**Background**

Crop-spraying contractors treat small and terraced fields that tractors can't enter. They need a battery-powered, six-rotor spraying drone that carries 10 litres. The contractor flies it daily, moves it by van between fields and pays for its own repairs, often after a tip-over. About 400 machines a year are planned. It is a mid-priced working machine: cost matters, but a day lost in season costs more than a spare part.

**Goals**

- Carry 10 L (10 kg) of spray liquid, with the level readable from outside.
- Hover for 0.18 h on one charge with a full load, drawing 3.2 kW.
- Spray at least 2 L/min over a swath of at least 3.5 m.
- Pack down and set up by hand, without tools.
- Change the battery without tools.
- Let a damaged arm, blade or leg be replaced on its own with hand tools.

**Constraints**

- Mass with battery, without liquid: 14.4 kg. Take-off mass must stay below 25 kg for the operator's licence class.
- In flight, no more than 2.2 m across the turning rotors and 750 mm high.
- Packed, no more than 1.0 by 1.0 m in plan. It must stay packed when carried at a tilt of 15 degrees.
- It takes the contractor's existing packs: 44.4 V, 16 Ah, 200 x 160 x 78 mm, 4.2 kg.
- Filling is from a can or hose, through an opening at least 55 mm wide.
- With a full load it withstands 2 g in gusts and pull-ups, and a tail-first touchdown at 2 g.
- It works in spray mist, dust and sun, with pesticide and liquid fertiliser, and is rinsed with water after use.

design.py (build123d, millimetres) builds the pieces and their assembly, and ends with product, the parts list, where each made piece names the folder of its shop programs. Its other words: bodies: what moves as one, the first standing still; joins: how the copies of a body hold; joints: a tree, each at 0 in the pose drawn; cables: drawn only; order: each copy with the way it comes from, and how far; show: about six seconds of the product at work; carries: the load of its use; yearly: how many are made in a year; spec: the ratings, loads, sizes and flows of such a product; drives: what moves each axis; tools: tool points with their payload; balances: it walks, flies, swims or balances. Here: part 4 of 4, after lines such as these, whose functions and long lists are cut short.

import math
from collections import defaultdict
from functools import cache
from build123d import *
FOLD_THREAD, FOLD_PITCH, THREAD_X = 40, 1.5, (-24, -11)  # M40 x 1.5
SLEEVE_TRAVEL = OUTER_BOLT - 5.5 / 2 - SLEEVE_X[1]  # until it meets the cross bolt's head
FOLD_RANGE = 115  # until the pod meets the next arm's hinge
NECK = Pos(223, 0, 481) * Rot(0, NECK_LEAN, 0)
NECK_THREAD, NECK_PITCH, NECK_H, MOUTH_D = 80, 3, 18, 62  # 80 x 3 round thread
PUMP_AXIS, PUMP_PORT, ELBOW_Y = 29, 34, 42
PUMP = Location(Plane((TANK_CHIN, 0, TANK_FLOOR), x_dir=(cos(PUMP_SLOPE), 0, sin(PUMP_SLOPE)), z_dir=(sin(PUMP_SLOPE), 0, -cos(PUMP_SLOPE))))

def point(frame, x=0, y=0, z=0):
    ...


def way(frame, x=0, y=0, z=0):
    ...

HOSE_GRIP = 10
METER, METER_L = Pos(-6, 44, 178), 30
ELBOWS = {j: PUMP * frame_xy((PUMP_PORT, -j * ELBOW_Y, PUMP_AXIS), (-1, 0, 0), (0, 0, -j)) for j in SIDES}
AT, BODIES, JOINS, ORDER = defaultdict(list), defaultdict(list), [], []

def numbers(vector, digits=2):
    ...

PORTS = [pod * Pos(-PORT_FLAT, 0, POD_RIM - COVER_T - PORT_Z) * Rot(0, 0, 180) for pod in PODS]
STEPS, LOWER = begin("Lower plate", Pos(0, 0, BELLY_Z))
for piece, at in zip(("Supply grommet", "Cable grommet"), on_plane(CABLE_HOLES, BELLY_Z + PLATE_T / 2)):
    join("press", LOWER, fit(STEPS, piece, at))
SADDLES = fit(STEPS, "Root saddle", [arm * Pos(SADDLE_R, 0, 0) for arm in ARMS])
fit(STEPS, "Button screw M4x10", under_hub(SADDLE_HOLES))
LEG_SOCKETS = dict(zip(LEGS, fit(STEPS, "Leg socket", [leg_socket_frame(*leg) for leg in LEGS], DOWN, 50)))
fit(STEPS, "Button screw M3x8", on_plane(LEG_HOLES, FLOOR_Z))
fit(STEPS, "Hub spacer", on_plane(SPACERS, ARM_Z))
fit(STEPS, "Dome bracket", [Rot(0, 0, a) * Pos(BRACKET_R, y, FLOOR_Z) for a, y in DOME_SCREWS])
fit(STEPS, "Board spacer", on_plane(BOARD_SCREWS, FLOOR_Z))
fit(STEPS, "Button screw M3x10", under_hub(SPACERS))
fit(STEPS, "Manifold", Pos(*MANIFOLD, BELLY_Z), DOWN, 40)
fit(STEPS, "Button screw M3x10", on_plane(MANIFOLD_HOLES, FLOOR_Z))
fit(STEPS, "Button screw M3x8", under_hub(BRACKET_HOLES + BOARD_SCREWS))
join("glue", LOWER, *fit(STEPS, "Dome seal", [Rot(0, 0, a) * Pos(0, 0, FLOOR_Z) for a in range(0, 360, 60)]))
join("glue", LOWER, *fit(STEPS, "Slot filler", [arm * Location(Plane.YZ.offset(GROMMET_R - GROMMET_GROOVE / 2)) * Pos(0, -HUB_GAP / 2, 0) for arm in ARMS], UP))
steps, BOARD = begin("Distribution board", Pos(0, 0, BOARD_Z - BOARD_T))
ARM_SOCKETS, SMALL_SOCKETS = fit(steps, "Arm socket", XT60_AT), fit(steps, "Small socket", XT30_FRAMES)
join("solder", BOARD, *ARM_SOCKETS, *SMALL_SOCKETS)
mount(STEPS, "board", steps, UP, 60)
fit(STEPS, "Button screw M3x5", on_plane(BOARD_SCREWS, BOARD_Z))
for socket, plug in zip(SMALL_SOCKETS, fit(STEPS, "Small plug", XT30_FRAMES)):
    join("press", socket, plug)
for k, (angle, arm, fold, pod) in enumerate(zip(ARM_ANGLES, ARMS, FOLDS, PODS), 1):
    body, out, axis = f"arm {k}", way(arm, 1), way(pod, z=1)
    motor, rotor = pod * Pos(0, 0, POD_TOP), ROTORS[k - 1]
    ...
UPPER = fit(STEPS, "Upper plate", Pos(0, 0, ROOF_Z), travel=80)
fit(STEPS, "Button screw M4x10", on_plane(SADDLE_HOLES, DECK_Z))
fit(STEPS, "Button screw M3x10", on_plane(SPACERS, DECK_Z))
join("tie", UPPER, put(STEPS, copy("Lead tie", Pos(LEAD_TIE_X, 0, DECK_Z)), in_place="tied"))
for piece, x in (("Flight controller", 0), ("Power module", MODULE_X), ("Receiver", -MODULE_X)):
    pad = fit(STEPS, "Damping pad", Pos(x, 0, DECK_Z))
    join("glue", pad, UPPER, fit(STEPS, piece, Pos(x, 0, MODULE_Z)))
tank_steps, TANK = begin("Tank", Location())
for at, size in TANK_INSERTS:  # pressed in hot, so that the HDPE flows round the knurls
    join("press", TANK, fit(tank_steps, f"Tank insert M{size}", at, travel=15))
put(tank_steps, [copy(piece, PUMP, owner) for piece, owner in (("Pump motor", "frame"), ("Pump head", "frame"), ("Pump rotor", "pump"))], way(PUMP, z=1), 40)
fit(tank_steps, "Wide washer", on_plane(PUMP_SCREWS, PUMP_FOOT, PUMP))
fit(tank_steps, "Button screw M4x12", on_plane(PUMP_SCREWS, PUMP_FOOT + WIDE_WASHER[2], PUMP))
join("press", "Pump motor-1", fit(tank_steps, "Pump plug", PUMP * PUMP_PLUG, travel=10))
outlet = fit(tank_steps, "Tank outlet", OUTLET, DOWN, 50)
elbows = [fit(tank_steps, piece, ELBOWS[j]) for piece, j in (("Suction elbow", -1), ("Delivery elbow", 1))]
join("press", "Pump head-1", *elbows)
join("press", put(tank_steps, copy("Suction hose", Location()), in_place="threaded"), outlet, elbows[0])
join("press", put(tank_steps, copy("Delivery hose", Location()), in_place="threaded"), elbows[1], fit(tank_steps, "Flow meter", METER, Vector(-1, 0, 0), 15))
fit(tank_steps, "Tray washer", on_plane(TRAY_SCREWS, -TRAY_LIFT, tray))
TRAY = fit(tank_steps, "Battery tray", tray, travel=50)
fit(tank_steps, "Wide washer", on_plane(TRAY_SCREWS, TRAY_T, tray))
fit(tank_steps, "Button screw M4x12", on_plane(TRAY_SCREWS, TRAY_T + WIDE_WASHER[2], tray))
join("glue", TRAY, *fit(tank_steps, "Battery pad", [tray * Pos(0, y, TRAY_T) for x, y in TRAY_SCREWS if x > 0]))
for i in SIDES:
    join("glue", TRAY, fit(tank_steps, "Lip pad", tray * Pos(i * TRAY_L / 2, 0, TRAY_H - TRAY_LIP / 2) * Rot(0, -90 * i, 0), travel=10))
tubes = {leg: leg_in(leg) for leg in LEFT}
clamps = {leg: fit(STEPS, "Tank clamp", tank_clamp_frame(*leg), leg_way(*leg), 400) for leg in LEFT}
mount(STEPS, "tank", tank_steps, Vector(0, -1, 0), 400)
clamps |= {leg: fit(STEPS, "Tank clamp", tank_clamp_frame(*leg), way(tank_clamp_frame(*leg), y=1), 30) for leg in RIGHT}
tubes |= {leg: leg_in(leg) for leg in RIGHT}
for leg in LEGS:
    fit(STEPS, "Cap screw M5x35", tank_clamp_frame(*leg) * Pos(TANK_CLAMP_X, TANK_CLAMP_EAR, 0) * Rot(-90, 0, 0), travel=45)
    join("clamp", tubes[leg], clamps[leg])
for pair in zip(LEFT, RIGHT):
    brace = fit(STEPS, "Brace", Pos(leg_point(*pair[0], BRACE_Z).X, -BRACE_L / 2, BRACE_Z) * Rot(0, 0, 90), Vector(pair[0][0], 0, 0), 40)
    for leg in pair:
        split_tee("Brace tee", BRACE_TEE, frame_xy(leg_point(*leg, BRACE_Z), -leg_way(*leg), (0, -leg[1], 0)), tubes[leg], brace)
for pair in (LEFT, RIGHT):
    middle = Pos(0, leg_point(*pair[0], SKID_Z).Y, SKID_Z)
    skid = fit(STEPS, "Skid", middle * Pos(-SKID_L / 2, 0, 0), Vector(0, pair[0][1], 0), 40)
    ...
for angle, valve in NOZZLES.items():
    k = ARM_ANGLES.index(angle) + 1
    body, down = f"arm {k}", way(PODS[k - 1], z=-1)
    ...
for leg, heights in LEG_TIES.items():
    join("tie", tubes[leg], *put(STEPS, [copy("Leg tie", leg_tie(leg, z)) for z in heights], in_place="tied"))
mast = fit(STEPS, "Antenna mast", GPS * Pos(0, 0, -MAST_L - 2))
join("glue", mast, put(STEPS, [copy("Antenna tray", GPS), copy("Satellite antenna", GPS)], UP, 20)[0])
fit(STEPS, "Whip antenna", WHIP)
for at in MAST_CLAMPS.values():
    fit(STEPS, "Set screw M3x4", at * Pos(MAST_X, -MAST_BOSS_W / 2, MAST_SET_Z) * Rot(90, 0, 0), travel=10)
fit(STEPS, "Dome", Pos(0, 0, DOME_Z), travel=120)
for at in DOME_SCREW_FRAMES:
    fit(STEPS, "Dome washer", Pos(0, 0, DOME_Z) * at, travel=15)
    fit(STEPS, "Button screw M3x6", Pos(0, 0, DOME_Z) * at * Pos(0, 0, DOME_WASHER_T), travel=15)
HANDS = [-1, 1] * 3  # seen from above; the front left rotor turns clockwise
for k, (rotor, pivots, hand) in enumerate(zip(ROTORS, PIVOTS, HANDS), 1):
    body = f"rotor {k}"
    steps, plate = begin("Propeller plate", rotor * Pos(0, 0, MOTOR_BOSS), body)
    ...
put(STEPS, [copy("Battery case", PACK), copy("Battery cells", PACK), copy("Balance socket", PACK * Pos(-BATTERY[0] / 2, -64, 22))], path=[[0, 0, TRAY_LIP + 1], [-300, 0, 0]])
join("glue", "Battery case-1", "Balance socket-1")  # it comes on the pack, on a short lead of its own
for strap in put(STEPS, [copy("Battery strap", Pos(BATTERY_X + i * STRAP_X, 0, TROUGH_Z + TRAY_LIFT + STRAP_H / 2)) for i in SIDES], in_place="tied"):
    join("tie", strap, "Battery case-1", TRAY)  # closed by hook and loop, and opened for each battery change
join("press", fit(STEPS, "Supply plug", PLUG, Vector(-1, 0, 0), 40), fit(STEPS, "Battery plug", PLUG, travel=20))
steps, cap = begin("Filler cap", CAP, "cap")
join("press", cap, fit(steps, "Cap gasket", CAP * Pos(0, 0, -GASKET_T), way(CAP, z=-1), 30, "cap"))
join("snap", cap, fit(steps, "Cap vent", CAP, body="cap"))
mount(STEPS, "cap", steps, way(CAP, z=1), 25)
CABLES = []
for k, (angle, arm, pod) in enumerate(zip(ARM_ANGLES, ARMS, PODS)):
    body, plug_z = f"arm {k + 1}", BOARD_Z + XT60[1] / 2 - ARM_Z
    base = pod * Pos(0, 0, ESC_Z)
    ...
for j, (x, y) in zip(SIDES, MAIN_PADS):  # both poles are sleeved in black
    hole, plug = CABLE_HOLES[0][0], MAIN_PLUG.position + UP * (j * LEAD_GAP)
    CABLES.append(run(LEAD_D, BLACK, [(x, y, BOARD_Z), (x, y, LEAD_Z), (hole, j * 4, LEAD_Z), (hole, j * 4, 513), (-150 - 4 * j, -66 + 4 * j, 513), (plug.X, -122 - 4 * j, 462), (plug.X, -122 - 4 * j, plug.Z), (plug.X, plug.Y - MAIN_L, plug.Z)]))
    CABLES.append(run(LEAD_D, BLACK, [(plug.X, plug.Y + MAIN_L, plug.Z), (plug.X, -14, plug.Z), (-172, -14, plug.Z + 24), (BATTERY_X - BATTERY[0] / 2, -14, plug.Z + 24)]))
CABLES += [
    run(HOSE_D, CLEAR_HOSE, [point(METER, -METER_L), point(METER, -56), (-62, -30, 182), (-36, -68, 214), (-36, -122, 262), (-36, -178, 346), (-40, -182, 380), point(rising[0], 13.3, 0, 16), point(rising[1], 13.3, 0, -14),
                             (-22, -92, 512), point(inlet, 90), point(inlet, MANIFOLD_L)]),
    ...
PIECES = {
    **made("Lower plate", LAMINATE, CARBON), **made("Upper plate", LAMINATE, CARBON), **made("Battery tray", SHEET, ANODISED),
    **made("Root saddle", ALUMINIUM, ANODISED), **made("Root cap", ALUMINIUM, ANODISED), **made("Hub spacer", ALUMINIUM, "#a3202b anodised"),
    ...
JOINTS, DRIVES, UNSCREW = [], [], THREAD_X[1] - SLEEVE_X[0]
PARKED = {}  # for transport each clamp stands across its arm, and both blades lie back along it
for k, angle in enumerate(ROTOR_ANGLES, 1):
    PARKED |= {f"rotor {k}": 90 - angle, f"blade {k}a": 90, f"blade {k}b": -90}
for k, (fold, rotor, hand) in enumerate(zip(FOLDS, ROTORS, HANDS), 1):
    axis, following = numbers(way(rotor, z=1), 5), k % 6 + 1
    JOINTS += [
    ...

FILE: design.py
JOINTS += [{"name": "pump", "type": "hinge", "on": "frame", "moves": "pump", "at": numbers(point(PUMP, 90, 0, PUMP_AXIS), 3), "axis": numbers(way(PUMP, 1), 5)},
           {"name": "cap", "type": "screw", "on": "frame", "moves": "cap", "at": numbers(NECK.position), "axis": numbers(way(NECK, z=1), 5), "pitch": NECK_PITCH, "range": [0, 360 * NECK_H / NECK_PITCH], "comes_out": True}]
DRIVES.append({"joint": "pump", "by": ["Pump motor-1", "Pump rotor-1"], "rated": 0.15, "peak": 0.3, "speed": 3000 * 6, "brake": False})


def every(joint, value):
    return {joint.format(k): value for k in range(1, 7)}


def spin(turns):
    return {f"rotor {k}": hand * 360 * turns for k, hand in enumerate(HANDS, 1)}


product = {
    "name": "Six-rotor crop sprayer, 10 litres",
    "yearly": 400,
    "balances": True,
    "pieces": PIECES,
    "bodies": dict(BODIES),
    "joins": JOINS,
    "joints": JOINTS,
    "drives": DRIVES,
    "tools": [{"on": "Tank-1", "at": [-10, 0, 335], "payload_kg": 10}],
    #   5 V 3 A from the power module (XT30 lead, 2 A plug-in fuse) to the flight controller, and from there to the receiver and the satellite antenna.
    # Pump: its own driver, 2 A, by a 5 A plug-in fuse and an XT30 lead down the front right leg to a sealed plug; the signal lead beside it also brings back the flow meter's pulses.
    # Stopping: the radio's disarm switch takes the signal from all six controllers and the pump.
    # Starting: the signal is also withheld at switch-on. A press of 1 s on the antenna's safety button frees it 15 s later, and it is withheld again if no arming follows within 60 s; while armed, the button is ignored.
    "cables": CABLES,
    "order": ORDER + STEPS,
    "show": [{"light": True, "move": spin(1), "seconds": 0.8}, {"move": {**spin(5), "pump": 1440}, "seconds": 2.4, "steady": True},
             {"move": {**{joint: value + spin(6).get(joint, 0) for joint, value in PARKED.items()}, **every("lock {}.turn", 360 * UNSCREW / FOLD_PITCH), **every("lock {}.slide", UNSCREW)}, "seconds": 1.4},
             {"move": every("lock {}.slide", SLEEVE_TRAVEL), "seconds": 0.4}, {"move": every("fold {}", FOLD_RANGE - 3), "seconds": 1.6}],
    "carries": [{"on": ["Tank-1"], "newtons": 98}],
    "spec": {
        "grams": 14400,
        "volts": 44.4, "watts": 3200, "run_hours": 0.18,
        "loads": [{"in": "Tank-1", "bar": 0.05}, {"on": "Motor pod-1", "newtons": 84, "way": [0, 0, 1]}],  # the vented tank's head and one rotor's thrust, both at 2 g
        # The pump's curve meets that of the eight tips at 2.4 L/min and 0.18 MPa; 3.5 bar is its pressure against blocked tips
        "flows": [{"of": "water", "bar": 0.05, "in": numbers(point(NECK, z=-10)), "out": numbers(point(ELBOWS[-1], z=-14)), "bore": 1},
                  {"of": "water", "bar": 3.5, "in": numbers(point(ELBOWS[1], z=-14)), "out": numbers(point(METER, -METER_L + HOSE_GRIP + 2)), "bore": 4},
                  {"of": "water", "bar": 3.5, "in": numbers(point(PORTS[1], 4)), "out": numbers(point(AT["Nozzle tip"][0], z=-17.5)), "bore": 1}],
    },
}
